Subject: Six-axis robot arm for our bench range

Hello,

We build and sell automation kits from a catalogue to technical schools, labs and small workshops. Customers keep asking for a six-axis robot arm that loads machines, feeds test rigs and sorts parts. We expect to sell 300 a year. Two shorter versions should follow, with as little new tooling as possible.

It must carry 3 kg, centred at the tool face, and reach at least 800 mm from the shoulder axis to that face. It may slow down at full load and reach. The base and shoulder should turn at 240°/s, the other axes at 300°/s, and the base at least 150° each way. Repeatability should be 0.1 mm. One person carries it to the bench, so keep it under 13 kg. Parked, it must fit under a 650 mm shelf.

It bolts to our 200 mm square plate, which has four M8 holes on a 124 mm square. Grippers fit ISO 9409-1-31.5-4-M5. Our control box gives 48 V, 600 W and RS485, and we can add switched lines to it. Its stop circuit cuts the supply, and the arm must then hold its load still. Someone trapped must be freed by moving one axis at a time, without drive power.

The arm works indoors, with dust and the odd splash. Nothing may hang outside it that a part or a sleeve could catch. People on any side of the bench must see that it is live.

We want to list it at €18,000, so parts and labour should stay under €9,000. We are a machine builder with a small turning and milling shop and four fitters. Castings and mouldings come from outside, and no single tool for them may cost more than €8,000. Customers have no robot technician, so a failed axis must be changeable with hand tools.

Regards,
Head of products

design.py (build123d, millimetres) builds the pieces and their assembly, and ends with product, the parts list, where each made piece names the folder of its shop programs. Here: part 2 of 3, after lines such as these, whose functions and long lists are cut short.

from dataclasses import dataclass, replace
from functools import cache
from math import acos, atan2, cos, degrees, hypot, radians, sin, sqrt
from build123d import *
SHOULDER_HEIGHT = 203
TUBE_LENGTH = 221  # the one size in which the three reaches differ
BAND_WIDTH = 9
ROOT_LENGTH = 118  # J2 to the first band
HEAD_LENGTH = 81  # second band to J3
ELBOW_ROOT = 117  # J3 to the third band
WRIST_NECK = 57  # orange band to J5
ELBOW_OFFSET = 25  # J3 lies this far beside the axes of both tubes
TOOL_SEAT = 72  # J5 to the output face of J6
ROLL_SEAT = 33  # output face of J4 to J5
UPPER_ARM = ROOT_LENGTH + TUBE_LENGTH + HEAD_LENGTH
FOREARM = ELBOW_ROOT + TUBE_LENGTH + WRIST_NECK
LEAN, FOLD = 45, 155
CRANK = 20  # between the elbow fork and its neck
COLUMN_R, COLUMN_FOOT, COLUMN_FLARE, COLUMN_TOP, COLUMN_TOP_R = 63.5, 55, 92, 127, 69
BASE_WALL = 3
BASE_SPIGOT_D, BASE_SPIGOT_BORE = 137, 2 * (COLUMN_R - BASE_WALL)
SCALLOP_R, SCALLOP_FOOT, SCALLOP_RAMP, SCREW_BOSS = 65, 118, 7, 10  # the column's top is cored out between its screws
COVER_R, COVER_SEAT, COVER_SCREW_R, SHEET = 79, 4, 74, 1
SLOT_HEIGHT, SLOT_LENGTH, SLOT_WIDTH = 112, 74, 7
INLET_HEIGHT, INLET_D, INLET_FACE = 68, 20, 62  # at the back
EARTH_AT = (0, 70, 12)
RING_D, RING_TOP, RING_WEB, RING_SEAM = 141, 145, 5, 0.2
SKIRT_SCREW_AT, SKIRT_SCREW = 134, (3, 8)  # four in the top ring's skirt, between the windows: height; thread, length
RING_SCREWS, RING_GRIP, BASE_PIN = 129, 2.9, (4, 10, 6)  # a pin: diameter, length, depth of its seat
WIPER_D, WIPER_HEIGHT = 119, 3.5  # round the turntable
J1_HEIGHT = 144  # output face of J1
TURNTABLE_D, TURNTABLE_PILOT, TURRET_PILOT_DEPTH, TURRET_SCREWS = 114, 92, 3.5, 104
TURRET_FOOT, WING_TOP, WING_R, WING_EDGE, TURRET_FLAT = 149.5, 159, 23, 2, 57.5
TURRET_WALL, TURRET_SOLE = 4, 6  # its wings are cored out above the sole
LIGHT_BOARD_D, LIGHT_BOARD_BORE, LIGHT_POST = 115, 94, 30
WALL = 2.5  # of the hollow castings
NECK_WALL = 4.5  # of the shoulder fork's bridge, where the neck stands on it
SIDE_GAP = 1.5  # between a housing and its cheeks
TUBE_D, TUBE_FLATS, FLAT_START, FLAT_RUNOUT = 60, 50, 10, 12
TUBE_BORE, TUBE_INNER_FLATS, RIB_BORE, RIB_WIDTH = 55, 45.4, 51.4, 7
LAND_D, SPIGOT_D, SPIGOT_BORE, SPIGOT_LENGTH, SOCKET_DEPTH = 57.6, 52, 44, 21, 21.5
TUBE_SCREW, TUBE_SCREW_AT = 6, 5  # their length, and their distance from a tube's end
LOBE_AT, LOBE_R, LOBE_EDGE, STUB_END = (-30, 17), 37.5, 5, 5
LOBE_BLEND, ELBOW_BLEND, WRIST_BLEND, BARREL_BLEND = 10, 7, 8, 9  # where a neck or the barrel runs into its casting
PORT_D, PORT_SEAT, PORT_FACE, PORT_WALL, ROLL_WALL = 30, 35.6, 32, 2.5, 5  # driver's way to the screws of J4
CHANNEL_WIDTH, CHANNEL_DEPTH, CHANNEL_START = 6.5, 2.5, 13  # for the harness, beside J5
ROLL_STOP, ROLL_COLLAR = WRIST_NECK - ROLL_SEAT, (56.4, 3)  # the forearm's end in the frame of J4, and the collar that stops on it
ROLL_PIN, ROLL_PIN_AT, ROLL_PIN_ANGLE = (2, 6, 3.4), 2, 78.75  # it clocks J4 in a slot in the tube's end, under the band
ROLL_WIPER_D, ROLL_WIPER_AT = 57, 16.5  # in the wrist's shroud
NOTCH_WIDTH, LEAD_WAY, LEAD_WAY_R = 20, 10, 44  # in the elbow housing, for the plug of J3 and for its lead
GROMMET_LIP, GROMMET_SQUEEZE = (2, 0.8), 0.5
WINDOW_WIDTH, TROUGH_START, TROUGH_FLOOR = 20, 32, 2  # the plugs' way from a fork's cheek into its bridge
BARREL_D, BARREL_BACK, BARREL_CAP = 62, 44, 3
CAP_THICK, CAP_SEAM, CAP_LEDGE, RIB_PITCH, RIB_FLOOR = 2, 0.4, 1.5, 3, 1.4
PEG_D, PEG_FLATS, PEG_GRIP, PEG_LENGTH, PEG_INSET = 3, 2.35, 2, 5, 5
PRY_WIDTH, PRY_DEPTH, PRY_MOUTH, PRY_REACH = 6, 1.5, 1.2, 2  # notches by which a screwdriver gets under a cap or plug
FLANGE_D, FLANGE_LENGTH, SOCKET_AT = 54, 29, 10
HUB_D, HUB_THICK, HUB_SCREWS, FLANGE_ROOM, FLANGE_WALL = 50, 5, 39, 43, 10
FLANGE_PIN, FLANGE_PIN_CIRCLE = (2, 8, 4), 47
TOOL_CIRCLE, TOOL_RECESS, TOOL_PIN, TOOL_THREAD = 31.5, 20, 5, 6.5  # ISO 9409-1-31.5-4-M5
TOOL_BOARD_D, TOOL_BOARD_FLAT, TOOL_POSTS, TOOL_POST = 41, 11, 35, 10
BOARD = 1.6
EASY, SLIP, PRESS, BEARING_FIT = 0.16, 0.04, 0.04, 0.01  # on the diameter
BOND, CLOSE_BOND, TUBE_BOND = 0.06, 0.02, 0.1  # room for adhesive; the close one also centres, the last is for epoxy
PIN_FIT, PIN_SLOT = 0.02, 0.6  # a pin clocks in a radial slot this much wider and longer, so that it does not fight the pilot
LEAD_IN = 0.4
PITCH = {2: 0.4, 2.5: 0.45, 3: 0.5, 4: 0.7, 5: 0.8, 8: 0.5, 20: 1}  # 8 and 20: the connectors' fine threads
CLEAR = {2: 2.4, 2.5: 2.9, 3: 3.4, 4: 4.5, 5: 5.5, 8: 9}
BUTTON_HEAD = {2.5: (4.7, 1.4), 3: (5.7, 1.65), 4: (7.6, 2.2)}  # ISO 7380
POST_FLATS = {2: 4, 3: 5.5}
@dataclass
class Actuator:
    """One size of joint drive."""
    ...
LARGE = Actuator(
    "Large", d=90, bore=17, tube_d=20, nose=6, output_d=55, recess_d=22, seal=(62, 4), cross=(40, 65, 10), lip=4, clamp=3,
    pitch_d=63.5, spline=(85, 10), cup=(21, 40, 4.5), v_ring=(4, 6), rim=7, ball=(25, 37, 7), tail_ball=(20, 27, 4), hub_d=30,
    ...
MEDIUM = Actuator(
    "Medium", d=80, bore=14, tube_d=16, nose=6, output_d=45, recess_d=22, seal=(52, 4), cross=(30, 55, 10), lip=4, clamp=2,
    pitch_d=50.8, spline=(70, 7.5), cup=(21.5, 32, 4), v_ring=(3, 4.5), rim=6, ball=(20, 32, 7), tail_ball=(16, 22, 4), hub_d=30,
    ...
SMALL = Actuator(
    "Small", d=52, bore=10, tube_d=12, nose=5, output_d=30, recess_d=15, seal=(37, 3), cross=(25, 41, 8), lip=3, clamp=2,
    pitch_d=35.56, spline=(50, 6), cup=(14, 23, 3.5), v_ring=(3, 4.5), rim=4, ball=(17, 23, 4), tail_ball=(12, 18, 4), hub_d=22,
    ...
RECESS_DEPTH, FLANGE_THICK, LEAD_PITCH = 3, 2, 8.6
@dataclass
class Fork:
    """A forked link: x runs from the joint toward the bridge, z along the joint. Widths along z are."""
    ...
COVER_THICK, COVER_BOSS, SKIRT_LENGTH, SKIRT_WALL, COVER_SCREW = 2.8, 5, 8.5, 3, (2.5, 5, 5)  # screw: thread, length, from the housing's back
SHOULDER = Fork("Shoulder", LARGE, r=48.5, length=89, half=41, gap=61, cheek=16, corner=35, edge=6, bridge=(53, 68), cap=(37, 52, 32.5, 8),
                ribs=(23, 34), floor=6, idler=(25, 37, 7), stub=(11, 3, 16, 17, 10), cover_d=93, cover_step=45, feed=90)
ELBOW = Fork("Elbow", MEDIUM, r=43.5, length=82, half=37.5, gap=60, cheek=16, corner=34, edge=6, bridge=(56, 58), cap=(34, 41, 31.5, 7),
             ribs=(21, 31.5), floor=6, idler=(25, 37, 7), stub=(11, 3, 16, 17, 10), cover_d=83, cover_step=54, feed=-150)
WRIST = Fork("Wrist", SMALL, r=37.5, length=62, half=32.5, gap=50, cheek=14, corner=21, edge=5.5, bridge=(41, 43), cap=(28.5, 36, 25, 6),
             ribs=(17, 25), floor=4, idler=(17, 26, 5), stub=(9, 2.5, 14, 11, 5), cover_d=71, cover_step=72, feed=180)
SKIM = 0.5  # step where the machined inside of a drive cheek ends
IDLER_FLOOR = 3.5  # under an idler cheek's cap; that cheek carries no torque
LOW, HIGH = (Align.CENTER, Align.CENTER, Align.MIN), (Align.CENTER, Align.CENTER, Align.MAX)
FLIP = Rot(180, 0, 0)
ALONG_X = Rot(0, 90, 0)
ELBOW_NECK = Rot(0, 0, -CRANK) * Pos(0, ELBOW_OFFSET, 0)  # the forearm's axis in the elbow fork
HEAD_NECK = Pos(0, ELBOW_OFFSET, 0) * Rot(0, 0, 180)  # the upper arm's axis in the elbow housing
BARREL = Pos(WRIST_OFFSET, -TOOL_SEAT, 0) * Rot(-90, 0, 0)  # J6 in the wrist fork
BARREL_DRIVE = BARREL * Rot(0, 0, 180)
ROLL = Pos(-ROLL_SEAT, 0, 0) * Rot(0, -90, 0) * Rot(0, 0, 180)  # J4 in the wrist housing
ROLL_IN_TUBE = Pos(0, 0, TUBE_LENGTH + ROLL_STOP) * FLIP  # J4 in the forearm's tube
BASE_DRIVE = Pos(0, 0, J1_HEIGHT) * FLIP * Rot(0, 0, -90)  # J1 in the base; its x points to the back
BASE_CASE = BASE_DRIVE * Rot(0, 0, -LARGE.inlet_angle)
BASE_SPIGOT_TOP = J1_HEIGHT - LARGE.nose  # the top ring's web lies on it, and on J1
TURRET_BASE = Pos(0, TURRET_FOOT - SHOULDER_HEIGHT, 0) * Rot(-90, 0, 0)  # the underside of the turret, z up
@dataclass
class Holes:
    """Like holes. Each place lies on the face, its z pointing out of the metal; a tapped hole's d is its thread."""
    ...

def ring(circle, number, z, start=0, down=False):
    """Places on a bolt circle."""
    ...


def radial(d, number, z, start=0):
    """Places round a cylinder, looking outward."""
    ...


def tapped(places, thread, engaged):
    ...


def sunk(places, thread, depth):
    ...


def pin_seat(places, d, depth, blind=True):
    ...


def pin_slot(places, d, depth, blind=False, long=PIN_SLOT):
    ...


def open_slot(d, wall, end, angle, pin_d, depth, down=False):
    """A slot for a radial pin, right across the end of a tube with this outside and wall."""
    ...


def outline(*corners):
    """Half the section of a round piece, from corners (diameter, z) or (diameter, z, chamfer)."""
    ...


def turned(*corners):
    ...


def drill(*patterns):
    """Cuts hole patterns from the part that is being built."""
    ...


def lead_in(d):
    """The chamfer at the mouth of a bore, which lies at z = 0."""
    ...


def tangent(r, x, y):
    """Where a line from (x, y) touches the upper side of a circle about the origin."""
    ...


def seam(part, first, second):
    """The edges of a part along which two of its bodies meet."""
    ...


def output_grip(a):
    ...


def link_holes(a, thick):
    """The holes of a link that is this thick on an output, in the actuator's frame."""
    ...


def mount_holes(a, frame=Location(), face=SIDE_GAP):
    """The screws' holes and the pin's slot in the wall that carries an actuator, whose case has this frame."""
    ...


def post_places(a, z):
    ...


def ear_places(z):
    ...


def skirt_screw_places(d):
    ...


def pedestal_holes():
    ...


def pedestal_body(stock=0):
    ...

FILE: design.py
@cache
def pedestal_room():
    inside = COLUMN_R - BASE_WALL
    with BuildPart() as room:
        with BuildSketch(Plane.XZ):
            with BuildLine():
                Polyline((0, -12), (COVER_R + 1.5, -12), (COVER_R + 1.5, 21), (72.5, 29))
                TangentArc((inside, COLUMN_FOOT), (72.5, 29), tangent=(0, -1))
                Polyline((inside, COLUMN_FOOT), (inside, SCALLOP_FOOT), (SCALLOP_R, SCALLOP_FOOT + SCALLOP_RAMP), (SCALLOP_R, BASE_SPIGOT_TOP + 12),
                         (0, BASE_SPIGOT_TOP + 12), (0, -12))
            make_face()
        revolve(axis=Axis.Z)
        with BuildSketch(Plane.XY.offset(SCALLOP_FOOT)):  # bosses for the top ring's screws and pin
            with Locations(*ring(RING_SCREWS + SCREW_BOSS, 8, 0, 22.5), *ring(RING_SCREWS + SCREW_BOSS, 4, 0, 45), *ring(RING_SCREWS + SCREW_BOSS, 1, 0)):
                SlotCenterToCenter(SCREW_BOSS, SCREW_BOSS)
        extrude(amount=40, mode=Mode.SUBTRACT)
        with BuildSketch(Plane.XY.offset(COVER_SEAT)):  # bosses for the bottom cover
            with PolarLocations(COVER_SCREW_R + 6, 4, 45):
                SlotCenterToCenter(12, 9)
        extrude(amount=40, mode=Mode.SUBTRACT)
        with BuildSketch(Plane.XY.offset(EARTH_AT[2])):  # earth boss, kept free of paint
            with Locations((0, EARTH_AT[1] + 6)):
                SlotCenterToCenter(12, 10, rotation=90)
        extrude(amount=40, mode=Mode.SUBTRACT)
        with Locations(Pos(0, inside - 2.5, INLET_HEIGHT) * Rot(-90, 0, 0)):  # pad for the inlet
            Cylinder(INLET_D / 2 + 4, 6, align=LOW, mode=Mode.SUBTRACT)
        with Locations(*ear_places(-12)):
            Cylinder(9.5, 50, align=LOW, mode=Mode.SUBTRACT)
        with BuildSketch(*slot_planes()):  # the windows of the light
            SlotOverall(SLOT_LENGTH, SLOT_WIDTH)
        extrude(amount=COLUMN_TOP_R + 8)
    return room.part


def slot_planes():
    return [Plane(Rot(0, 0, angle) * Pos(0, 0, SLOT_HEIGHT) * Rot(90, 0, 0)) for angle in (0, 90, 180, 270)]


def inlet_hole():
    return Holes([Pos(0, COLUMN_R, INLET_HEIGHT) * Rot(-90, 0, 0)], INLET_D, BASE_WALL + 3, "tapped", counterbore=(INLET_D + 5, COLUMN_R - INLET_FACE))


def make_pedestal():
    with BuildPart() as pedestal:
        add(pedestal_body())
        add(pedestal_room(), mode=Mode.SUBTRACT)
        drill(*pedestal_holes(), inlet_hole())
    return pedestal.part


GUIDE_SEAT, GUIDE_LIP = COLUMN_R - BASE_WALL - 0.1, 1.4  # the lip by which it is bonded from inside


def guide_slot(grow, radius, draft=0.6):
    """A slot along a window, out to this radius."""
    with BuildPart() as slot:
        with BuildSketch(Plane.XZ.offset(44)):
            SlotOverall(SLOT_LENGTH + grow[0], SLOT_WIDTH + grow[1])
        extrude(amount=COLUMN_TOP_R - 44, taper=draft)
        Cylinder(radius, 2 * SLOT_WIDTH, mode=Mode.INTERSECT)
    return slot.part


def make_light_guide():
    with BuildPart() as guide:
        add([guide_slot((-0.5, -0.2), COLUMN_R + 1), guide_slot((1.6, 3), GUIDE_SEAT, 0)])
        Cylinder(GUIDE_SEAT - GUIDE_LIP, 2 * SLOT_WIDTH, mode=Mode.SUBTRACT)
        add(guide_slot((-3.9, -3.6), COLUMN_R - 1), mode=Mode.SUBTRACT)  # cored out to an even wall
    return guide.part


def cover_places(z):
    return ring(2 * COVER_SCREW_R, 4, z, 45, True)


def bottom_cover_sketch():
    with BuildSketch() as cover:
        Circle(COVER_R)
        with Locations(*ear_places(0)):
            Circle(10.2, mode=Mode.SUBTRACT)
        with Locations(*ring(2 * COVER_SCREW_R, 4, 0, 45)):
            Circle(CLEAR[3] / 2, mode=Mode.SUBTRACT)
    return cover.sketch


def make_bottom_cover():
    with BuildPart() as cover:
        extrude(bottom_cover_sketch(), SHEET)
    return cover.part


def light_post_places(z):
    return ring(TURRET_SCREWS, 4, z, 0, True)


def top_ring_holes():
    web, thick = J1_HEIGHT - 1, RING_TOP - BASE_SPIGOT_TOP
    return [*mount_holes(LARGE, BASE_CASE, 1),
            Holes(ring(TURRET_SCREWS, 8, web, 22.5), 8.5, RING_WEB + 2),  # the driver's way to the turret's screws, inside the wiper
            Holes(ring(TURRET_SCREWS, 4, web), 3, RING_WEB + 2, "tapped"),
            Holes(ring(RING_SCREWS, 8, RING_TOP, 22.5), CLEAR[4], thick, counterbore=(7.4, thick - RING_GRIP)),
            pin_slot(ring(RING_SCREWS, 1, BASE_SPIGOT_TOP, down=True), BASE_PIN[0], BASE_PIN[1] - BASE_PIN[2] + 0.5, blind=True)]


def skirt_holes():
    skin = RING_D - 0.3
    return sunk(skirt_screw_places(skin), SKIRT_SCREW[0], (skin - BASE_SPIGOT_D) / 2 + 0.1)


def top_ring_outline():
    web, under, throat, rim = J1_HEIGHT - 1, J1_HEIGHT - LARGE.nose, LARGE.output_d + 3, COLUMN_TOP + RING_SEAM
    return [(BASE_SPIGOT_D, rim, 0.3), (RING_D, rim, 0.8), (RING_D, RING_TOP, 2), (WIPER_D, RING_TOP, 0.3), (WIPER_D, web), (throat, web), (throat, under),
            (LARGE.d, under), (LARGE.d, under - 2, 0.3), (BASE_SPIGOT_D, under - 2)]


def top_ring_recess():
    """Room for the pedestal's spigot: inner and outer diameter, floor."""
    return LARGE.d + 7, BASE_SPIGOT_D, BASE_SPIGOT_TOP


def make_top_ring():
    inner, outer, floor = top_ring_recess()
    with BuildPart() as top:
        revolve(outline(*top_ring_outline()), Axis.Z)
        revolve(outline((inner, COLUMN_TOP + 1), (outer, COLUMN_TOP + 1), (outer, floor), (inner, floor)), Axis.Z, mode=Mode.SUBTRACT)
        drill(*top_ring_holes(), skirt_holes())
    return top.part


def make_wiper(shaft, seat):
    """It shuts the gap round the turntable or round J4, and sheds water outward; rim and lip as sold, before they are squeezed."""
    outside, heel, lip, rim = seat + 0.2, shaft + 1, shaft - 0.4, 2
    return turned((heel, 0), (outside, 0, 0.3), (outside, rim), (heel + 1.5, rim + 0.3), (lip, WIPER_HEIGHT), (lip, WIPER_HEIGHT - 0.6), (heel, rim - 0.4))


def make_light_board():
    with BuildPart() as board:
        with BuildSketch():
            Circle(LIGHT_BOARD_D / 2)
            Circle(LIGHT_BOARD_BORE / 2, mode=Mode.SUBTRACT)
            with Locations(*ring(TURRET_SCREWS, 4, 0)):
                Circle(1.6, mode=Mode.SUBTRACT)
        extrude(amount=BOARD)
    return board.part


def turntable_holes():
    _, high = BUTTON_HEAD[4]
    return [*(h.at(BASE_DRIVE) for h in link_holes(LARGE, TURRET_FOOT + 3 - J1_HEIGHT)),
            Holes(ring(TURRET_SCREWS, 8, J1_HEIGHT, 22.5, True), CLEAR[4], TURRET_FOOT - J1_HEIGHT, counterbore=(8, high + 0.1)),
            pin_slot(ring(TURRET_SCREWS, 1, TURRET_FOOT), BASE_PIN[0], TURRET_FOOT - J1_HEIGHT)]


def turntable_outline():
    spigot, pilot, bottom, top = LARGE.recess_d - SLIP, TURNTABLE_PILOT - SLIP, J1_HEIGHT - RECESS_DEPTH + 0.5, TURRET_FOOT + 3
    return [(LARGE.bore, bottom), (spigot, bottom, 0.3), (spigot, J1_HEIGHT), (TURNTABLE_D, J1_HEIGHT, 0.3), (TURNTABLE_D, TURRET_FOOT, 0.3),
            (pilot, TURRET_FOOT), (pilot, top, 0.5), (LARGE.bore, top, 3)]


def make_turntable():
    with BuildPart() as table:
        revolve(outline(*turntable_outline()), Axis.Z)
        drill(*turntable_holes())
    return table.part


# ================================================================ housings: x along the link, z along the joint
def seat_room(a, depth, inside, stock):
    """The room that an actuator takes in its housing, from the output's opening through the seat to this depth, in the actuator's frame."""
    throat, seat, ramp = a.output_d + 3, a.d - 2 * stock, a.z_cap - 2
    return [(0, -10), (throat, -10), (throat, a.nose + stock), (seat, a.nose + stock, stock), (seat, ramp - stock),
            (inside, ramp + (inside - a.d) / 2), (inside, depth)]


def joint_room(f, stock, inside):
    """The same in a forked joint, with the rebate for the idler cover."""
    rebate, back, wide = f.z_rebate + stock, 2 * f.gap + 10, f.cover_d - 2 * stock
    return f.seat * turned(*seat_room(f.drive, rebate, inside, stock), *[(wide, rebate)] * (abs(wide - inside) > 0.01), (wide, back), (0, back))


def cover_screw_places(f, d):
    """Round the idler cover's skirt, away from the harness, in the frame of the actuator's case."""
    return [radial(d, 1, f.z_back - COVER_SCREW[2], f.drive.inlet_angle + 180 + k * f.cover_step)[0] for k in range(-2, 3)]


def cover_screw_holes(f):
    skin = 2 * f.r - 0.3
    return sunk(cover_screw_places(f, skin), COVER_SCREW[0], (skin - f.cover_d) / 2 + 0.1)


def joint_holes(f):
    """What every forked joint's housing has: mount screws, the pin's slot, the cover's screws."""
    return [*mount_holes(f.drive, f.case), cover_screw_holes(f).at(f.case)]


def turret_holes():
    return [*joint_holes(SHOULDER), tapped(ring(TURRET_SCREWS, 8, 0, 22.5, True), 4, 6.8).at(TURRET_BASE),
            pin_seat(ring(TURRET_SCREWS, 1, 0, down=True), BASE_PIN[0], BASE_PIN[2]).at(TURRET_BASE)]


def turret_wings(inset, foot):
    """The tower under J2, which flares into the turret's disc."""
    r, knee, flare = SHOULDER.r - inset, WING_TOP + WING_R - SHOULDER_HEIGHT, WING_R + inset
    with BuildPart() as wings:
        with BuildSketch():
            with BuildLine():
                Polyline((0, 0), (r, 0), (r, knee))
                TangentArc((r, knee), (r + flare, knee - flare), tangent=(0, -1))
                Polyline((r + flare, knee - flare), (r + flare, foot), (0, foot))
                mirror(about=Plane.YZ)
            make_face()
        extrude(amount=TURRET_FLAT - inset, both=True)
        Cylinder(RING_D / 2 - inset, 4 * r, rotation=(90, 0, 0), mode=Mode.INTERSECT)
    return wings.part


@cache
def turret_body(stock=0):
    r = SHOULDER.r
    with BuildPart() as body:
        add(turret_wings(0, TURRET_FOOT - SHOULDER_HEIGHT - stock))
        on_rim = body.edges().filter_by(lambda e: abs(hypot((e @ 0.5).X, (e @ 0.5).Z) - RING_D / 2) < 0.01 and abs((e @ 0.5).Z) < TURRET_FLAT - 1)
        fillet([e for e in on_rim if WING_TOP - SHOULDER_HEIGHT < (e @ 0.5).Y < -1], WING_EDGE)
        add(turned((0, -SHOULDER.side), (2 * r, -SHOULDER.side, 0.5), (2 * r, SHOULDER.side, 1.5), (0, SHOULDER.side)))
    return body.part


@cache
def turret_room(stock=0):
    front = SHOULDER.gap - LARGE.z_cap + 1
    back = SHOULDER.z_rebate - SHOULDER.gap - TURRET_WALL
    with BuildPart() as room:
        with BuildSketch(Plane(TURRET_BASE).offset(TURRET_SOLE)):  # the wings' hollows, with a rib over each screw and the pin
            with Locations((0, (back - front) / 2)):
                RectangleRounded(TURNTABLE_D + TURRET_WALL, back + front, TURRET_WALL)
            with Locations(*ring(TURRET_SCREWS + 24, 8, 0, 22.5), *ring(TURRET_SCREWS + 24, 1, 0)):
                SlotCenterToCenter(24, SCREW_BOSS, mode=Mode.SUBTRACT)
        extrude(amount=SHOULDER_HEIGHT - TURRET_FOOT - TURRET_SOLE - 5)
        add(turret_wings(TURRET_WALL, TURRET_FOOT - SHOULDER_HEIGHT), mode=Mode.INTERSECT)
        with BuildSketch(Plane(TURRET_BASE).offset(-10)):  # open to the turntable, for the harness
            Circle(TURNTABLE_D / 2 - 2.5)
            with Locations((0, (TURRET_FLAT - front) / 2)):
                Rectangle(LARGE.d - 1, TURRET_FLAT + front, mode=Mode.INTERSECT)
            with PolarLocations(TURRET_SCREWS / 2 + 4, 8, 22.5):
                SlotCenterToCenter(8, 11, mode=Mode.SUBTRACT)
        extrude(amount=SHOULDER_HEIGHT - TURRET_FOOT + 5)
        add(joint_room(SHOULDER, stock, LARGE.d + 1))
    return room.part


def make_turret():
    with BuildPart() as turret:
        add(turret_body())
        add(turret_room(), mode=Mode.SUBTRACT)
        with Locations(TURRET_BASE):
            Cylinder(TURNTABLE_PILOT / 2, TURRET_PILOT_DEPTH, align=LOW, mode=Mode.SUBTRACT)
        drill(*turret_holes())
    return turret.part


def neck_end(length, stock):
    """Corners of a neck that ends at this length in a spigot, which is bonded into the tube with epoxy."""
    spigot, end = SPIGOT_D - TUBE_BOND + 2 * stock, length + SPIGOT_LENGTH + stock
    return [(TUBE_D, length + stock, 0.4), (spigot, length + stock, stock), (spigot, end, 0.5), (0, end)]


def neck_room(start, length):
    inside, end = TUBE_D - 2 * WALL, length + SPIGOT_LENGTH + 15
    return turned((0, start), (inside, start), (inside, length - 9), (SPIGOT_BORE, length - 3), (SPIGOT_BORE, end), (0, end))


def spigot_holes(length, frame=Location()):  # under the band
    return Holes(radial(SPIGOT_D, 8, length + TUBE_SCREW_AT), 3, (SPIGOT_D - SPIGOT_BORE) / 2 + 0.1, "tapped").at(frame * ALONG_X)


def elbow_housing_holes():
    return [*joint_holes(ELBOW), spigot_holes(HEAD_LENGTH, HEAD_NECK)]


def lobe(inset):
    """The bulge between the tube and J3, which the harness runs through."""
    with BuildPart() as bulge:
        with BuildSketch():
            with Locations((LOBE_AT[0] / 2, LOBE_AT[1] / 2)):
                SlotCenterToCenter(hypot(*LOBE_AT), 2 * (LOBE_R - inset), rotation=degrees(atan2(LOBE_AT[1], LOBE_AT[0])))
        extrude(amount=ELBOW.side - inset, both=True)
        fillet(bulge.edges().filter_by(Plane.XY), LOBE_EDGE - inset)
    return bulge.part


def head_stub(inset, corners):
    """The tube's line runs on past J3, and ends in a slant."""
    with BuildPart() as stub:
        add(HEAD_NECK * ALONG_X * corners)
        split(bisect_by=Plane((STUB_END - 1.2 * inset, ELBOW_OFFSET + TUBE_D / 2, 0), z_dir=(-cos(radians(30)), -sin(radians(30)), 0)))
    return stub.part


@cache
def elbow_housing_body(stock=0):
    stub = head_stub(0, turned((0, -25), (TUBE_D, -25), *neck_end(HEAD_LENGTH, stock)))
    with BuildPart() as body:
        add(stub)
        add(lobe(0))
        fillet([e for e in seam(body.part, stub, lobe(0)) if (e @ 0.5).X < LOBE_AT[0]], LOBE_BLEND)
        add(turned((0, -ELBOW.side), (2 * ELBOW.r, -ELBOW.side, 0.5), (2 * ELBOW.r, ELBOW.side, 1.5), (0, ELBOW.side)))
    return body.part


@cache
def elbow_housing_room(stock=0):
    with BuildPart() as room:
        add(lobe(WALL))
        add(head_stub(WALL, neck_room(-25, HEAD_LENGTH)))
        with Locations(ELBOW.seat):  # rings that carry the actuator and the idler cover
            Cylinder(ELBOW.r, MEDIUM.z_cap - 1, align=LOW, mode=Mode.SUBTRACT)
            with Locations((0, 0, ELBOW.z_rebate - 2)):
                Cylinder(ELBOW.r + 0.5, SKIRT_LENGTH + 5, align=LOW, mode=Mode.SUBTRACT)
        add(joint_room(ELBOW, stock, MEDIUM.d + 1.5))
        with Locations(elbow_lead_way()):
            with Locations((0, 0, -WALL)):  # the ring is notched, so that the plug passes from the lobe over the board's rim
                Box(NOTCH_WIDTH, NOTCH_WIDTH, SKIRT_LENGTH + 1, align=HIGH)
            Box(NOTCH_WIDTH, LEAD_WAY, 2 * SKIRT_LENGTH, align=(Align.MAX, Align.CENTER, Align.CENTER))  # the lead hangs out here while J3 is pushed in past it
    return room.part


def elbow_lead_way():
    """The floor of the channel in the elbow housing's back; x points to the lobe."""
    return ELBOW.case * ring(2 * LEAD_WAY_R, 1, ELBOW.z_back, MEDIUM.inlet_angle)[0]


def make_lead_grommet():
    """It grips the channel's edge and shuts it once the lead is plugged in; the idler cover squeezes it."""
    (reach, lip), web = GROMMET_LIP, LEAD_WAY_R - ELBOW.cover_d / 2 + GROMMET_SQUEEZE
    with BuildPart() as grommet:
        with BuildSketch(Plane.XZ):
            with Locations(((reach - web) / 2, -WALL / 2)):
                RectangleRounded(web + reach, WALL + 2 * lip, 0.5)
            Rectangle(reach, WALL, align=(Align.MIN, Align.MAX), mode=Mode.SUBTRACT)
        extrude(amount=LEAD_WAY / 2 + 0.1, both=True)
    return grommet.part


def make_elbow_housing():
    with BuildPart() as housing:
        add(elbow_housing_body())
        add(elbow_housing_room(), mode=Mode.SUBTRACT)
        drill(*elbow_housing_holes())
    return housing.part


def wrist_housing_holes():
    under_plug = ALONG_X * Rot(0, 0, 90) * Pos(-PORT_D / 2 - 2 - PRY_WIDTH / 2, 0, PORT_FACE + 2)
    return [*joint_holes(WRIST), *(h.at(ROLL) for h in link_holes(SMALL, WRIST.grip)), Holes([under_plug], PRY_WIDTH, 2 + PRY_DEPTH, blind=True, long=2)]


@cache
def wrist_housing_body():
    barrel = turned((0, -WRIST.side), (2 * WRIST.r, -WRIST.side, 0.5), (2 * WRIST.r, WRIST.side, 1.5), (0, WRIST.side))
    neck = Rot(0, -90, 0) * turned((0, 0), (TUBE_D, 0), (TUBE_D, WRIST_NECK - 0.5, 0.4), (0, WRIST_NECK - 0.5))
    with BuildPart() as body:
        add([barrel, neck])
        fillet(seam(body.part, barrel, neck), WRIST_BLEND)
    return body.part


@cache
def wrist_housing_room(stock=0):
    inside, back, front = WRIST.r - WALL - 0.5, ROLL_SEAT - ROLL_WALL, PORT_FACE - PORT_WALL
    shroud = TUBE_D - 2 * WALL
    with BuildPart() as room:
        with BuildSketch(Plane(WRIST.seat).offset(SMALL.nose + 1)):
            Circle(inside)
            with Locations((-back, 0)):
                Rectangle(2 * WRIST.r, 2 * WRIST.r, align=(Align.MIN, Align.CENTER), mode=Mode.INTERSECT)
        extrude(amount=WRIST.z_back)
        with Locations((front, 0, 0)):  # pad for the port
            Box(WRIST.r, 2 * WRIST.r, PORT_SEAT + 8, align=(Align.MIN, Align.CENTER, Align.CENTER), mode=Mode.SUBTRACT)
        with Locations((-back, 0, -CHANNEL_START)):  # the channel in which J4's harness lies while J5 is pushed in past it
            Box(2 * CHANNEL_DEPTH, CHANNEL_WIDTH, WRIST.side, align=HIGH)
        with Locations(WRIST.seat):
            Cylinder(SMALL.d / 2 + 2, SMALL.z_cap - 1, align=LOW, mode=Mode.SUBTRACT)
        add(joint_room(WRIST, stock, SMALL.d + 1))
        add(ROLL * turned((0, -ROLL_WALL - 1), (SMALL.recess_d - 2 * stock, -ROLL_WALL - 1), (SMALL.recess_d - 2 * stock, stock), (SMALL.d + 1, stock),
                          (SMALL.d + 1, 3), (shroud, 5), (shroud, ROLL_STOP + 10), (0, ROLL_STOP + 10)))
    return room.part


def make_wrist_housing():
    with BuildPart() as housing:
        add(wrist_housing_body())
        add(wrist_housing_room(), mode=Mode.SUBTRACT)
        with Locations(ALONG_X):  # port and spot face for the screws of J4
            with Locations((0, 0, WRIST.grip - ROLL_SEAT)):
                Cylinder(PORT_D / 2, 2 * WRIST.r, align=LOW, mode=Mode.SUBTRACT)
                add(lead_in(SMALL.recess_d), mode=Mode.SUBTRACT)
            with Locations((0, 0, PORT_FACE)):
                Cylinder(PORT_SEAT / 2, WRIST.r, align=LOW, mode=Mode.SUBTRACT)
        with Locations(ROLL):  # the wiper's seat
            with Locations((0, 0, ROLL_WIPER_AT)):
                Cylinder(ROLL_WIPER_D / 2, ROLL_STOP, align=LOW, mode=Mode.SUBTRACT)
            add(Pos(0, 0, ROLL_STOP - 0.5) * lead_in(ROLL_WIPER_D), mode=Mode.SUBTRACT)
        drill(*wrist_housing_holes())
    return housing.part


def make_port_plug():
    shank, barb, deep = PORT_D - 0.1, PORT_D + 0.8, -PORT_WALL - 2.5
    with BuildPart() as plug:
        revolve(outline((0, 1.5), (PORT_D + 5, 1.2), (PORT_D + 5, 0), (shank, 0), (shank, -PORT_WALL), (barb, -PORT_WALL - 0.4), (shank - 1, deep),
                        (shank - 2.6, deep), (shank - 2.6, 0), (0, 0)), Axis.Z)
        with Locations((0, 0, -0.8)):
            with PolarLocations(PORT_D / 2, 6):
                Box(6, 2.6, -deep, align=HIGH, mode=Mode.SUBTRACT)
    return plug.part


# ================================================================ forks
def fork_block(f, inset=0):
    r, length, half, outside = f.r - inset, f.length - inset, f.half - inset, f.outside - inset
    x, y = tangent(r, length, half)
    with BuildPart() as block:
        with BuildSketch():
            with BuildLine():
                ThreePointArc((x, y), (-r, 0), (x, -y))
                Polyline((x, -y), (length, -half), (length, half), (x, y))
            make_face()
        extrude(amount=outside, both=True)
        fillet(block.edges().filter_by(Axis.Y).group_by(Axis.X)[-1], f.corner - inset)
        sides = block.faces().filter_by(lambda face: abs(face.normal_at().Y) > 0.9 or face.center().X < -r / 2)
        fillet([e for e in sides.edges() if (e @ 0.5).X > x + 1 or abs((e @ 0.5).Z) > 1], f.edge - inset)
    return block.part


def fork_slot(f, grow=0, stock=0):
    """The gap between the cheeks; the bridge's edges are cut back so that they pass the link before it."""
    middle, edges = f.bridge
    ridge, wide, corner = f.r - 19, f.r + 1, edges + (edges - middle) * 0.4
    with BuildPart() as slot:
        with BuildSketch(Plane.XY.offset(-f.gap - SKIM - grow)):
            Polygon((-wide, -wide), (corner, -wide), (middle, -ridge), (middle, ridge), (corner, wide), (-wide, wide), align=None)
            if grow:
                offset(amount=grow, kind=Kind.INTERSECTION)
        extrude(amount=2 * (f.gap + grow))
        if not grow and not stock:
            with Locations((f.drive.output_d / 2 + 2, 0, f.gap)):
                Box(2 * wide, 2 * wide, 2 * SKIM, align=(Align.MAX, Align.CENTER, Align.MAX))
    return slot.part


def cap_sketch(f, grow=0):
    r, length, half, corner = (size + grow for size in f.cap)
    x, y = tangent(r, length - 3, half)
    with BuildSketch() as cap:
        with BuildLine():
            ThreePointArc((x, y), (-r, 0), (x, -y))
            Line((x, -y), (length - 3, -half))
            ThreePointArc((length - 3, -half), (length, 0), (length - 3, half))
            Line((length - 3, half), (x, y))
        make_face()
        fillet(cap.vertices().group_by(Axis.X)[-1], corner)
    return cap.sketch


def peg_points(f):
    r, length, half, _ = f.cap
    return [(PEG_INSET - r, 0), (length - PEG_INSET - 3.5, half - PEG_INSET - 1), (length - PEG_INSET - 3.5, PEG_INSET + 1 - half)]


def peg_places(f):
    """Their x points to the cap's edge."""
    return [Pos(x, y) * Rot(0, 0, angle) for (x, y), angle in zip(peg_points(f), (180, 45, -45))]


def pry_notches(f):
    with BuildSketch() as notches:
        with Locations(*peg_places(f)):
            Rectangle(3 * PEG_INSET, PRY_WIDTH, align=(Align.MIN, Align.CENTER))
        add(cap_sketch(f, CAP_SEAM + PRY_MOUTH), mode=Mode.INTERSECT)
        add(cap_sketch(f, -PRY_REACH), mode=Mode.SUBTRACT)
    return notches.sketch


def cheek_pocket(f, idler, stock):
    """The room under a cap, with the bore for the centring bush or the idler bearing."""
    floor, ledge = f.gap + (IDLER_FLOOR if idler else f.floor), f.outside - CAP_THICK
    _, outside, width = f.idler
    with BuildPart() as pocket:
        with BuildSketch(Plane.XY.offset(floor)):
            add(cap_sketch(f, -CAP_LEDGE))
            with Locations(*[place * Pos(4, 0) for place in peg_places(f)]):
                SlotCenterToCenter(8, PEG_D + 3.5, mode=Mode.SUBTRACT)
                RectangleRounded(7, PRY_WIDTH + 3, 1.5, mode=Mode.SUBTRACT)
        extrude(amount=ledge - floor)
        with BuildSketch(Plane.XY.offset(ledge)):
            add(cap_sketch(f, CAP_SEAM))
        extrude(amount=CAP_THICK + 1)
        with BuildSketch(Plane.XY.offset(ledge - PRY_DEPTH)):
            add(pry_notches(f))
        extrude(amount=PRY_DEPTH + CAP_THICK + 1)
        if idler:
            boss, seat, throat, shoulder = f.z_idler + width, f.idler_seat - 2 * stock, outside - 3, f.z_idler + stock
            Cylinder(outside / 2 + 3, boss, align=LOW, mode=Mode.SUBTRACT)
            add(turned((0, f.gap - 1), (throat, f.gap - 1), (throat, shoulder), (seat, shoulder), (seat, boss - LEAD_IN), (seat + 2 * LEAD_IN, boss), (0, boss)))
        else:
            with Locations((0, 0, f.gap - 1)):
                Cylinder(f.drive.recess_d / 2 - stock, f.floor + 2, align=LOW)
            if not stock:
                add(Pos(0, 0, floor) * lead_in(f.drive.recess_d))
    return pocket.part


def fork_holes(f):
    pegs = [side * Pos(x, y, f.outside - CAP_THICK) for side in (Location(), FLIP) for x, y in peg_points(f)]
    return [*(h.at(f.seat) for h in link_holes(f.drive, f.floor)), Holes(pegs, PEG_D, PEG_LENGTH + 0.5, "reamed", blind=True)]


def cheeks(f, stock):
    """Cuts the gap and the pockets from the fork that is being built."""
    add(fork_slot(f, stock=stock), mode=Mode.SUBTRACT)
    add([cheek_pocket(f, False, stock), FLIP * cheek_pocket(f, True, stock)], mode=Mode.SUBTRACT)


def bridge_room(f):
    """The hollow of the bridge, with a window to each cheek's pocket for the harness.."""
    start, low, high = f.cap[1] + WALL, f.gap + f.floor, f.outside - CAP_THICK - 1.5
    with BuildPart() as room:
        add(fork_block(f, WALL))
        split(bisect_by=Plane.YZ.offset(start))
        if f is SHOULDER:
            split(bisect_by=Plane.YZ.offset(f.length - NECK_WALL), keep=Keep.BOTTOM)
        add(fork_slot(f, WALL), mode=Mode.SUBTRACT)
        with Locations((start - 3, 0, (low + high) / 2 + 0.1), (start - 3, 0, -(low + high) / 2 - 0.1)):
            Box(12, WINDOW_WIDTH, high - low - 0.2)
        if f is SHOULDER:  # the drive cheek's window is sunk, so that the finished harness passes with its 30 A plug first
            with BuildSketch(Plane.XZ):
                sill = f.gap + TROUGH_FLOOR
                Polygon((TROUGH_START - f.floor, low + 1), (TROUGH_START, sill), (start + 3, sill), (start + 3, low + 1), align=None)
            extrude(amount=WINDOW_WIDTH / 2, both=True)
    return room.part


@cache
def shoulder_fork_body(stock=0):
    flare, end = 7, SHOULDER.length
    with BuildPart() as body:
        add(fork_block(SHOULDER))
        with BuildSketch():
            with BuildLine():
                Polyline((end + flare + 1, TUBE_D / 2), (end + flare + 1, 0), (end - 5, 0), (end - 5, TUBE_D / 2 + flare), (end - 1, TUBE_D / 2 + flare))
                TangentArc((end + flare + 1, TUBE_D / 2), (end - 1, TUBE_D / 2 + flare), tangent=(-1, 0))
            make_face()
        revolve(axis=Axis.X)
        add(ALONG_X * turned((0, end + flare + 1), (TUBE_D, end + flare + 1), *neck_end(ROOT_LENGTH, stock)))
        cheeks(SHOULDER, stock)
    return body.part


@cache
def shoulder_fork_room():
    with BuildPart() as room:
        add([bridge_room(SHOULDER), ALONG_X * neck_room(SHOULDER.length - 8, ROOT_LENGTH)])
    return room.part


def shoulder_fork_holes():
    return [*fork_holes(SHOULDER), spigot_holes(ROOT_LENGTH)]


def make_shoulder_fork():
    with BuildPart() as fork:
        add(shoulder_fork_body())
        add(shoulder_fork_room(), mode=Mode.SUBTRACT)
        drill(*shoulder_fork_holes())
    return fork.part

def cranked(neck):
    """A neck of the elbow fork, which starts inside the bridge."""
    with BuildPart() as cranked_neck:
        add(ELBOW_NECK * ALONG_X * neck)
        split(bisect_by=Plane.YZ.offset(ELBOW.length - 10))
    return cranked_neck.part


@cache
def elbow_fork_body(stock=0):
    block, neck = fork_block(ELBOW), cranked(turned((0, 40), (TUBE_D, 40), *neck_end(ELBOW_ROOT, stock)))
    with BuildPart() as body:
        add([block, neck])
        fillet(seam(body.part, block, neck), ELBOW_BLEND)
        cheeks(ELBOW, stock)
    return body.part


@cache
def elbow_fork_room():
    with BuildPart() as room:
        add([bridge_room(ELBOW), cranked(neck_room(40, ELBOW_ROOT))])
    return room.part


def elbow_fork_holes():
    return [*fork_holes(ELBOW), spigot_holes(ELBOW_ROOT, ELBOW_NECK)]


def make_elbow_fork():
    with BuildPart() as fork:
        add(elbow_fork_body())
        add(elbow_fork_room(), mode=Mode.SUBTRACT)
        drill(*elbow_fork_holes())
    return fork.part


BARREL_END = TOOL_SEAT + BARREL_BACK  # from the output face of J6
BARREL_POST, BARREL_REBATE = 24, (57.6, 4)


@cache
def wrist_fork_body(stock=0):
    block, barrel = fork_block(WRIST), BARREL * turned((0, SIDE_GAP), (BARREL_D, SIDE_GAP, 1.5), (BARREL_D, BARREL_END, 0.3), (0, BARREL_END))
    with BuildPart() as body:
        add([block, barrel])
        fillet(seam(body.part, block, barrel), BARREL_BLEND)
        cheeks(WRIST, stock)
    return body.part


@cache
def wrist_fork_room(stock=0):
    inside, rebate, wide = BARREL_D - 2 * WALL - 1, BARREL_END - BARREL_REBATE[1] + stock, BARREL_REBATE[0] - 2 * stock
    with BuildPart() as room:
        add(bridge_room(WRIST))
        add(BARREL * turned(*seat_room(SMALL, rebate, inside, stock), (wide, rebate), (wide, BARREL_END + 12), (0, BARREL_END + 12)))
    return room.part


def wrist_fork_holes():
    return [*fork_holes(WRIST), *mount_holes(SMALL, BARREL_DRIVE)]


def make_wrist_fork():
    with BuildPart() as fork:
        add(wrist_fork_body())
        add(wrist_fork_room(), mode=Mode.SUBTRACT)
        drill(*wrist_fork_holes())
    return fork.part


def cap_peg():
    """Its four corners are crush ribs, which a thumb presses home."""
    with BuildPart() as peg:
        revolve(outline((0, -PEG_LENGTH), (PEG_D - 0.6, -PEG_LENGTH), (PEG_D + 0.1, -PEG_GRIP), (PEG_D + 0.1, 0), (0, 0)), Axis.Z)
        with BuildSketch():
            Rectangle(PEG_FLATS, PEG_FLATS)
        extrude(amount=-PEG_LENGTH, mode=Mode.INTERSECT)
    return peg.part


def make_cap(f):
    inner, outer = f.ribs
    with BuildPart() as cap:
        extrude(cap_sketch(f), CAP_THICK)
        with BuildSketch(Plane.XY.offset(CAP_THICK)) as recess:
            Circle(outer)
            Circle(inner, mode=Mode.SUBTRACT)
        extrude(amount=RIB_FLOOR - CAP_THICK, mode=Mode.SUBTRACT)
        with BuildSketch(Plane.XY.offset(RIB_FLOOR)):
            with Locations(Rot(0, 0, LEAN)):
                with GridLocations(RIB_PITCH, 0, 2 * int(outer / RIB_PITCH), 1):
                    Rectangle(RIB_PITCH / 2, 2 * outer)
            add(recess.sketch_local, mode=Mode.INTERSECT)
        extrude(amount=0.4)
        with Locations(*peg_points(f)):
            add(cap_peg())
    return cap.part


# ---------------------------------------------------------------- the far side of a forked joint
def idler_cover_holes(f):
    return [Holes(cover_screw_places(f, f.cover_d), COVER_SCREW[0], SKIRT_WALL + 0.1, "tapped"),
            Holes(ring(f.stub[3], 3, f.gap + f.cover_face), f.stub[1], COVER_BOSS, "tapped")]


def idler_cover_outline(f):
    """Its skirt stands on the floor of the housing's rebate, and is screwed to the housing's wall."""
    back, pilot, outside, inside = f.gap + f.cover_face, f.stub[4], f.cover_d - SLIP, f.cover_d - 2 * SKIRT_WALL
    return [(pilot, back - COVER_BOSS), (inside, back - COVER_BOSS), (inside, f.z_rebate), (outside, f.z_rebate, 0.3), (outside, back, 0.5), (pilot, back, 0.3)]


def idler_cover_recess(f):
    """Round the stub axle's boss: inner and outer diameter, floor."""
    return f.idler[0] + 1, f.cover_d - 2 * SKIRT_WALL, f.gap + f.cover_face - COVER_THICK


def make_idler_cover(f):
    inner, outer, floor = idler_cover_recess(f)
    with BuildPart() as cover:
        revolve(outline(*idler_cover_outline(f)), Axis.Z)
        revolve(outline((inner, f.z_rebate + 1), (outer, f.z_rebate + 1), (outer, floor), (inner, floor)), Axis.Z, mode=Mode.SUBTRACT)
        drill(*idler_cover_holes(f))
    return cover.part


def stub_axle_holes(f):
    length, thread, _, circle, _ = f.stub
    return [Holes(ring(circle, 3, length), CLEAR[thread], length)]


def stub_axle_outline(f):
    length, pilot, journal = f.stub[0], f.stub[4] - SLIP, f.idler[0] - BEARING_FIT
    head = f.z_idler + f.idler[2] - f.cover_face + 0.4  # the bearing may float this much
    return [(0, -3), (pilot, -3, 0.3), (pilot, 0), (journal, 0, 0.5), (journal, head), (f.idler[0] + 2.5, head), (f.idler[0] + 2.5, length, 0.3), (0, length)]


def make_stub_axle(f):
    with BuildPart() as axle:
        revolve(outline(*stub_axle_outline(f)), Axis.Z)
        drill(*stub_axle_holes(f))
    return axle.part


def centring_bush_outline(a):
    seat, pilot, bore, top = a.recess_d + PRESS, a.recess_d - SLIP, a.recess_d - 5, -output_grip(a)  # tight in the link, sliding in the output
    return [(bore, top, 1.2), (seat, top), (seat, -0.5), (pilot, -0.2), (pilot, RECESS_DEPTH, 0.5), (bore, RECESS_DEPTH, 0.9)]  # a puller's claws go under it


def make_centring_bush(a):
    return turned(*centring_bush_outline(a))


# ================================================================ tubes and tool end
def tube_bore_sketch():
    with BuildSketch() as bore:
        Circle(TUBE_BORE / 2)
        with PolarLocations(RIB_BORE / 2 + 2, 8):  # ribs that the spigots seat on
            Rectangle(4, RIB_WIDTH, mode=Mode.SUBTRACT)
        Rectangle(TUBE_D, TUBE_INNER_FLATS, mode=Mode.INTERSECT)
    return bore.sketch


def link_tube_holes():
    places = [place for z in (TUBE_SCREW_AT, TUBE_LENGTH - TUBE_SCREW_AT) for place in radial(LAND_D - 0.5, 8, z)]
    slot = open_slot(LAND_D, (LAND_D - SPIGOT_D) / 2, ROLL_STOP, ROLL_PIN_ANGLE, ROLL_PIN[0], ROLL_PIN_AT + ROLL_PIN[0] / 2 + 0.5, down=True)
    return [sunk(places, 3, (LAND_D - SPIGOT_D) / 2), slot.at(ROLL_IN_TUBE)]


def link_tube_outline():
    """What is turned at the ends: the lands for the bands, and the sockets for the spigots."""
    end, socket = TUBE_LENGTH, TUBE_LENGTH - SOCKET_DEPTH
    return [(SPIGOT_D, 0, 0.3), (LAND_D, 0), (LAND_D, BAND_WIDTH), (TUBE_D, BAND_WIDTH, 0.4), (TUBE_D, end - BAND_WIDTH, 0.4), (LAND_D, end - BAND_WIDTH), (LAND_D, end),
            (SPIGOT_D, end, 0.3), (SPIGOT_D, socket), (TUBE_INNER_FLATS - 1, socket), (TUBE_INNER_FLATS - 1, SOCKET_DEPTH), (SPIGOT_D, SOCKET_DEPTH)]


def make_link_tube():
    start = BAND_WIDTH + FLAT_START
    with BuildPart() as tube:
        revolve(outline(*link_tube_outline()), Axis.Z)
        extrude(tube_bore_sketch(), TUBE_LENGTH, mode=Mode.SUBTRACT)
        with BuildSketch(Plane.YZ):
            with Locations(*[(side * (TUBE_FLATS / 2 + flat_radius()), TUBE_LENGTH / 2) for side in (1, -1)]):
                SlotCenterToCenter(TUBE_LENGTH - 2 * (start + FLAT_RUNOUT), 2 * flat_radius(), rotation=90)
        extrude(amount=TUBE_D, both=True, mode=Mode.SUBTRACT)
        drill(*link_tube_holes())
    return tube.part


def flat_radius():
    depth = (TUBE_D - TUBE_FLATS) / 2
    return (FLAT_RUNOUT ** 2 + depth ** 2) / (2 * depth)


def make_band():
    bore = LAND_D - 1.2  # it is stretched over the tube
    return turned((bore, 0.2), (TUBE_D, 0.2, 0.3), (TUBE_D, BAND_WIDTH - 0.2, 0.3), (bore, BAND_WIDTH - 0.2))


def barrel_cap_holes():
    front, back = SMALL.z_board + BOARD + BARREL_POST, BARREL_END + BARREL_CAP
    return [sunk(post_places(SMALL, back), SMALL.posts[0], back - front)]


def barrel_cap_outline():
    front, seat, back, spigot = SMALL.z_board + BOARD + BARREL_POST, BARREL_END + 0.3, BARREL_END + BARREL_CAP, BARREL_REBATE[0] - SLIP
    return [(0, seat), (28, seat), (28, front), (spigot - 8, front), (spigot - 8, seat - 2.5), (spigot, seat - 2.5, 0.4),
            (spigot, seat), (BARREL_D, seat), (BARREL_D, back, 1.8), (0, back)]


def make_barrel_cap():
    with BuildPart() as cap:
        revolve(outline(*barrel_cap_outline()), Axis.Z)
        drill(*barrel_cap_holes())
    return cap.part


# The tool end: z runs forward from the output face of J6, x toward the socket.
def hub_screw_places(z):
    return ring(HUB_SCREWS, 4, z, 22.5)


def tool_post_places(z):
    return ring(TOOL_POSTS, 2, z, 67.5)


def tool_hub_holes():
    pin = ring(FLANGE_PIN_CIRCLE + 2, 1, HUB_THICK, 180)  # its slot is open to the rim
    return [*(h.at(FLIP * Rot(0, 0, 180)) for h in link_holes(SMALL, WRIST.grip)), Holes(hub_screw_places(HUB_THICK), 3, HUB_THICK, "tapped"),
            Holes(tool_post_places(HUB_THICK), 2, HUB_THICK, "tapped"), pin_slot(pin, FLANGE_PIN[0], HUB_THICK, long=2 + PIN_SLOT)]


def tool_hub_outline():
    spigot, outside, recess = SMALL.recess_d - SLIP, HUB_D - SLIP, SMALL.output_d
    return [(SMALL.bore, 0.5 - RECESS_DEPTH), (spigot, 0.5 - RECESS_DEPTH, 0.3), (spigot, 0), (outside, 0), (outside, HUB_THICK, 0.3),
            (recess, HUB_THICK, 0.3), (recess, WRIST.grip), (SMALL.bore, WRIST.grip, 0.5)]


def make_tool_hub():
    with BuildPart() as hub:
        revolve(outline(*tool_hub_outline()), Axis.Z)
        drill(*tool_hub_holes())
    return hub.part


def tool_flange_holes():
    return [Holes(hub_screw_places(FLANGE_LENGTH), CLEAR[3], FLANGE_WALL, counterbore=(6, 3.4)),
            Holes(ring(TOOL_CIRCLE, 4, FLANGE_LENGTH, 45), 5, TOOL_THREAD, "tapped", blind=True),
            Holes(ring(TOOL_CIRCLE, 1, FLANGE_LENGTH), TOOL_PIN, 5, "reamed", blind=True),
            pin_seat(ring(FLANGE_PIN_CIRCLE, 1, HUB_THICK, 180, True), FLANGE_PIN[0], FLANGE_PIN[2]),
            Holes(radial(FLANGE_D, 1, SOCKET_AT), 8, (FLANGE_D - FLANGE_ROOM) / 2 + 0.4, "tapped", counterbore=(10, 0.6))]


def tool_flange_outline():
    floor, recess = FLANGE_LENGTH - FLANGE_WALL, FLANGE_LENGTH - 4
    return [(HUB_D, 0, 0.3), (FLANGE_D, 0, 0.4), (FLANGE_D, FLANGE_LENGTH, 0.6), (TOOL_RECESS, FLANGE_LENGTH, 0.4), (TOOL_RECESS, recess), (0, recess),
            (0, floor), (FLANGE_ROOM, floor), (FLANGE_ROOM, HUB_THICK), (HUB_D, HUB_THICK)]


def make_tool_flange():
    with BuildPart() as flange:
        revolve(outline(*tool_flange_outline()), Axis.Z)
        drill(*tool_flange_holes())
    return flange.part


def make_tool_board():
    with BuildPart() as board:
        with BuildSketch():
            Circle(TOOL_BOARD_D / 2)
            with Locations((TOOL_BOARD_FLAT, 0)):  # the socket and a loop of its lead pass here as the flange goes on
                Rectangle(TOOL_BOARD_D, TOOL_BOARD_D, align=(Align.MIN, Align.CENTER), mode=Mode.SUBTRACT)
            with Locations(*hub_screw_places(0)):
                Circle(2.3, mode=Mode.SUBTRACT)
            with Locations(*tool_post_places(0)):
                Circle(1.1, mode=Mode.SUBTRACT)
        extrude(amount=BOARD)
    return board.part


def make_tool_socket():
    with BuildPart() as socket:
        revolve(outline((0, -7), (8, -7, 0.3), (8, 0), (9.4, 0), (9.4, 2, 0.4), (6.4, 2), (6.4, 6), (7.6, 6), (7.6, 9.5, 0.5), (5.4, 9.5), (5.4, 4), (0, 4)), Axis.Z)
        with Locations((0, 0, 4)):
            with PolarLocations(1.7, 6, 30):
                Cylinder(0.3, 4.5, align=LOW)
    return socket.part


def make_inlet():
    with BuildPart() as inlet:
        revolve(outline((0, -8), (INLET_D, -8, 0.5), (INLET_D, 0), (INLET_D + 4, 0), (INLET_D + 4, 3, 0.6), (INLET_D, 3),
                        (INLET_D, 14, 0.6), (INLET_D - 4, 14), (INLET_D - 4, 5), (0, 5)), Axis.Z)
        with Locations((0, 0, 5)):
            with PolarLocations(5, 3, 90):  # 48 V, return and earth
                Cylinder(1.25, 7, align=LOW)
            with Locations((0, 0), *ring(10, 3, 0, 30)):  # bus, enable and brakes
                Cylinder(0.5, 7, align=LOW)
    return inlet.part


def make_earth_lug():
    with BuildPart() as lug:
        with BuildSketch():
            Circle(4)
            Rectangle(9, 4, align=(Align.MIN, Align.CENTER))
            Circle(2.15, mode=Mode.SUBTRACT)
        extrude(amount=0.8)
        with Locations(Pos(11, 0, 2) * ALONG_X):
            Cylinder(2, 6)
    return lug.part


TURRET = Pos(0, 0, SHOULDER_HEIGHT) * Rot(90, 0, 0)
UPPER = TURRET * Rot(0, 0, 90 + LEAN)
HEAD = UPPER * Pos(UPPER_ARM, -ELBOW_OFFSET, 0)
FORE = HEAD * Rot(0, 0, CRANK - FOLD)
WRIST_BASE = FORE * ELBOW_NECK * Pos(FOREARM, 0, 0)
HAND = WRIST_BASE * Rot(0, 0, 90)
TOOL = HAND * BARREL * FLIP
TUBES = [UPPER * Pos(ROOT_LENGTH, 0, 0) * ALONG_X, FORE * ELBOW_NECK * Pos(ELBOW_ROOT, 0, 0) * ALONG_X]
TUBE_END = Pos(0, 0, TUBE_LENGTH - BAND_WIDTH)
LIGHT_BOARD_TOP = J1_HEIGHT - LARGE.nose - LIGHT_POST
INLET = inlet_hole().seats[0]
TOOL_SOCKET = TOOL * tool_flange_holes()[-1].seats[0]


@dataclass(eq=False)
class Joint:
    name: str
    size: Actuator
    on: str
    moves: str
    case: Location
    output: Location  # its x points the way that the harness leaves
    range: tuple
    fork: Fork = None


# Ranges count from the pose. The controller keeps them, and keeps the folded wrist off the pedestal. J2, J3 and J5 end where
# a fork's bridge nears the link before it, the others at about half a turn of twist in the harness each way
JOINTS = J1, J2, J3, J4, J5, J6 = [
    Joint("J1", LARGE, "base", "turret", BASE_CASE, BASE_DRIVE, (-175, 175)),
    Joint("J2", LARGE, "turret", "upper arm", TURRET * SHOULDER.case, UPPER * SHOULDER.seat, (LEAN - 90, LEAN + 90), SHOULDER),
    Joint("J3", MEDIUM, "upper arm", "forearm", HEAD * ELBOW.case, FORE * ELBOW.seat, (-FOLD - 65, 157 - FOLD), ELBOW),
    Joint("J4", SMALL, "forearm", "wrist", WRIST_BASE * ROLL, WRIST_BASE * ROLL, (-175, 175)),
    Joint("J5", SMALL, "wrist", "hand", WRIST_BASE * WRIST.case, HAND * WRIST.seat, (-15, 185), WRIST),
    Joint("J6", SMALL, "hand", "tool", HAND * BARREL_DRIVE, HAND * BARREL_DRIVE, (-180, 180))]
RATIO = 100
BRAKE_HOLD = 30  # per cent duty at which a released brake is held
RATINGS = {  # rated and peak N m, degrees a second, reducer's size and N m, motor's N m, brake's N m
    "Large": (65, 105, 240, 25, 67, 1.0, 1.5), "Medium": (50, 65, 300, 20, 52, 0.75, 0.8), "Small": (9, 11, 300, 14, 10, 0.16, 0.2)}
GRAMS = {
    "shaft seal": (5, 4, 2), "output socket": (4, 2.5, 1.3), "output plug": (6, 4, 1.5), "crossed roller outer ring": (92.7, 70.7, 29), "crossed roller inner ring": (67.3, 49.3, 21),
    "friction shim": (0.8, 0.4, 0.2), "peel shim": (0.6, 0.5, 0.4), "outer shim": (0.8, 0.7, 0.5), "gap shim": (0.6, 0.3, 0.4), "V-ring": (1.4, 0.7, 0.5),
    "flexspline": (74, 42, 15), "circular spline": (175, 98, 42), "wave generator": (105, 62, 22),
    "stator": (210, 170, 72), "rotor": (98, 78, 28), "rotor bearing inner ring": (8, 7, 1.5), "rotor bearing outer ring": (14, 11, 2.5),
    "wave washer": (1, 0.7, 0.3), "brake body": (133, 96, 84), "brake disc": (7, 7, 2.5),
    "tube bearing inner ring": (2, 1.4, 1.1), "tube bearing outer ring": (3.7, 2.4, 2),
    "motor encoder ring": (8, 8, 7), "output encoder ring": (3, 4, 2.5), "encoder read head": (0.5, 0.5, 0.5)}

ALUMINIUM, HARD_ALUMINIUM = "aluminium 6061-T6", "aluminium 7075-T6"
CAST = "aluminium A356"
STEEL = "alloy steel 42CrMo4"  # bought quenched and tempered
BLACK, GREY = "#19191b paint", "#3c3d40 plastic"


def made(folder, material=ALUMINIUM, finish="aluminium"):
    return {"folder": folder, "material": material, "finish": finish}


def bought(name, material, finish, grams, **more):
    return {"bought": name, "material": material, "finish": finish, "grams": grams, **more}


def screw(standard, d, length):
    """Cap screws are of class 12.9, the others of 10.9; all go in with thread locker."""
    return {"bought": f"{standard} M{d}x{length}", "finish": "blackened steel"}


def pin(sizes):
    return {"bought": "ISO2338 {}x{}".format(*sizes)}


def thread(male, d, start, end):
    return {"male": male, "d": d, "pitch": PITCH[d], "from": [0, 0, start], "to": [0, 0, end]}


def post(d, length, stud):
    return bought(f"male-female hexagon standoff M{d} x {length} + {stud}, {POST_FLATS[d]} across flats, aluminium", "aluminium", "aluminium",
                  round(0.0021 * POST_FLATS[d] ** 2 * length, 1), threads=[thread(True, d, 0, -stud), thread(False, d, length, length - 2 * d)])
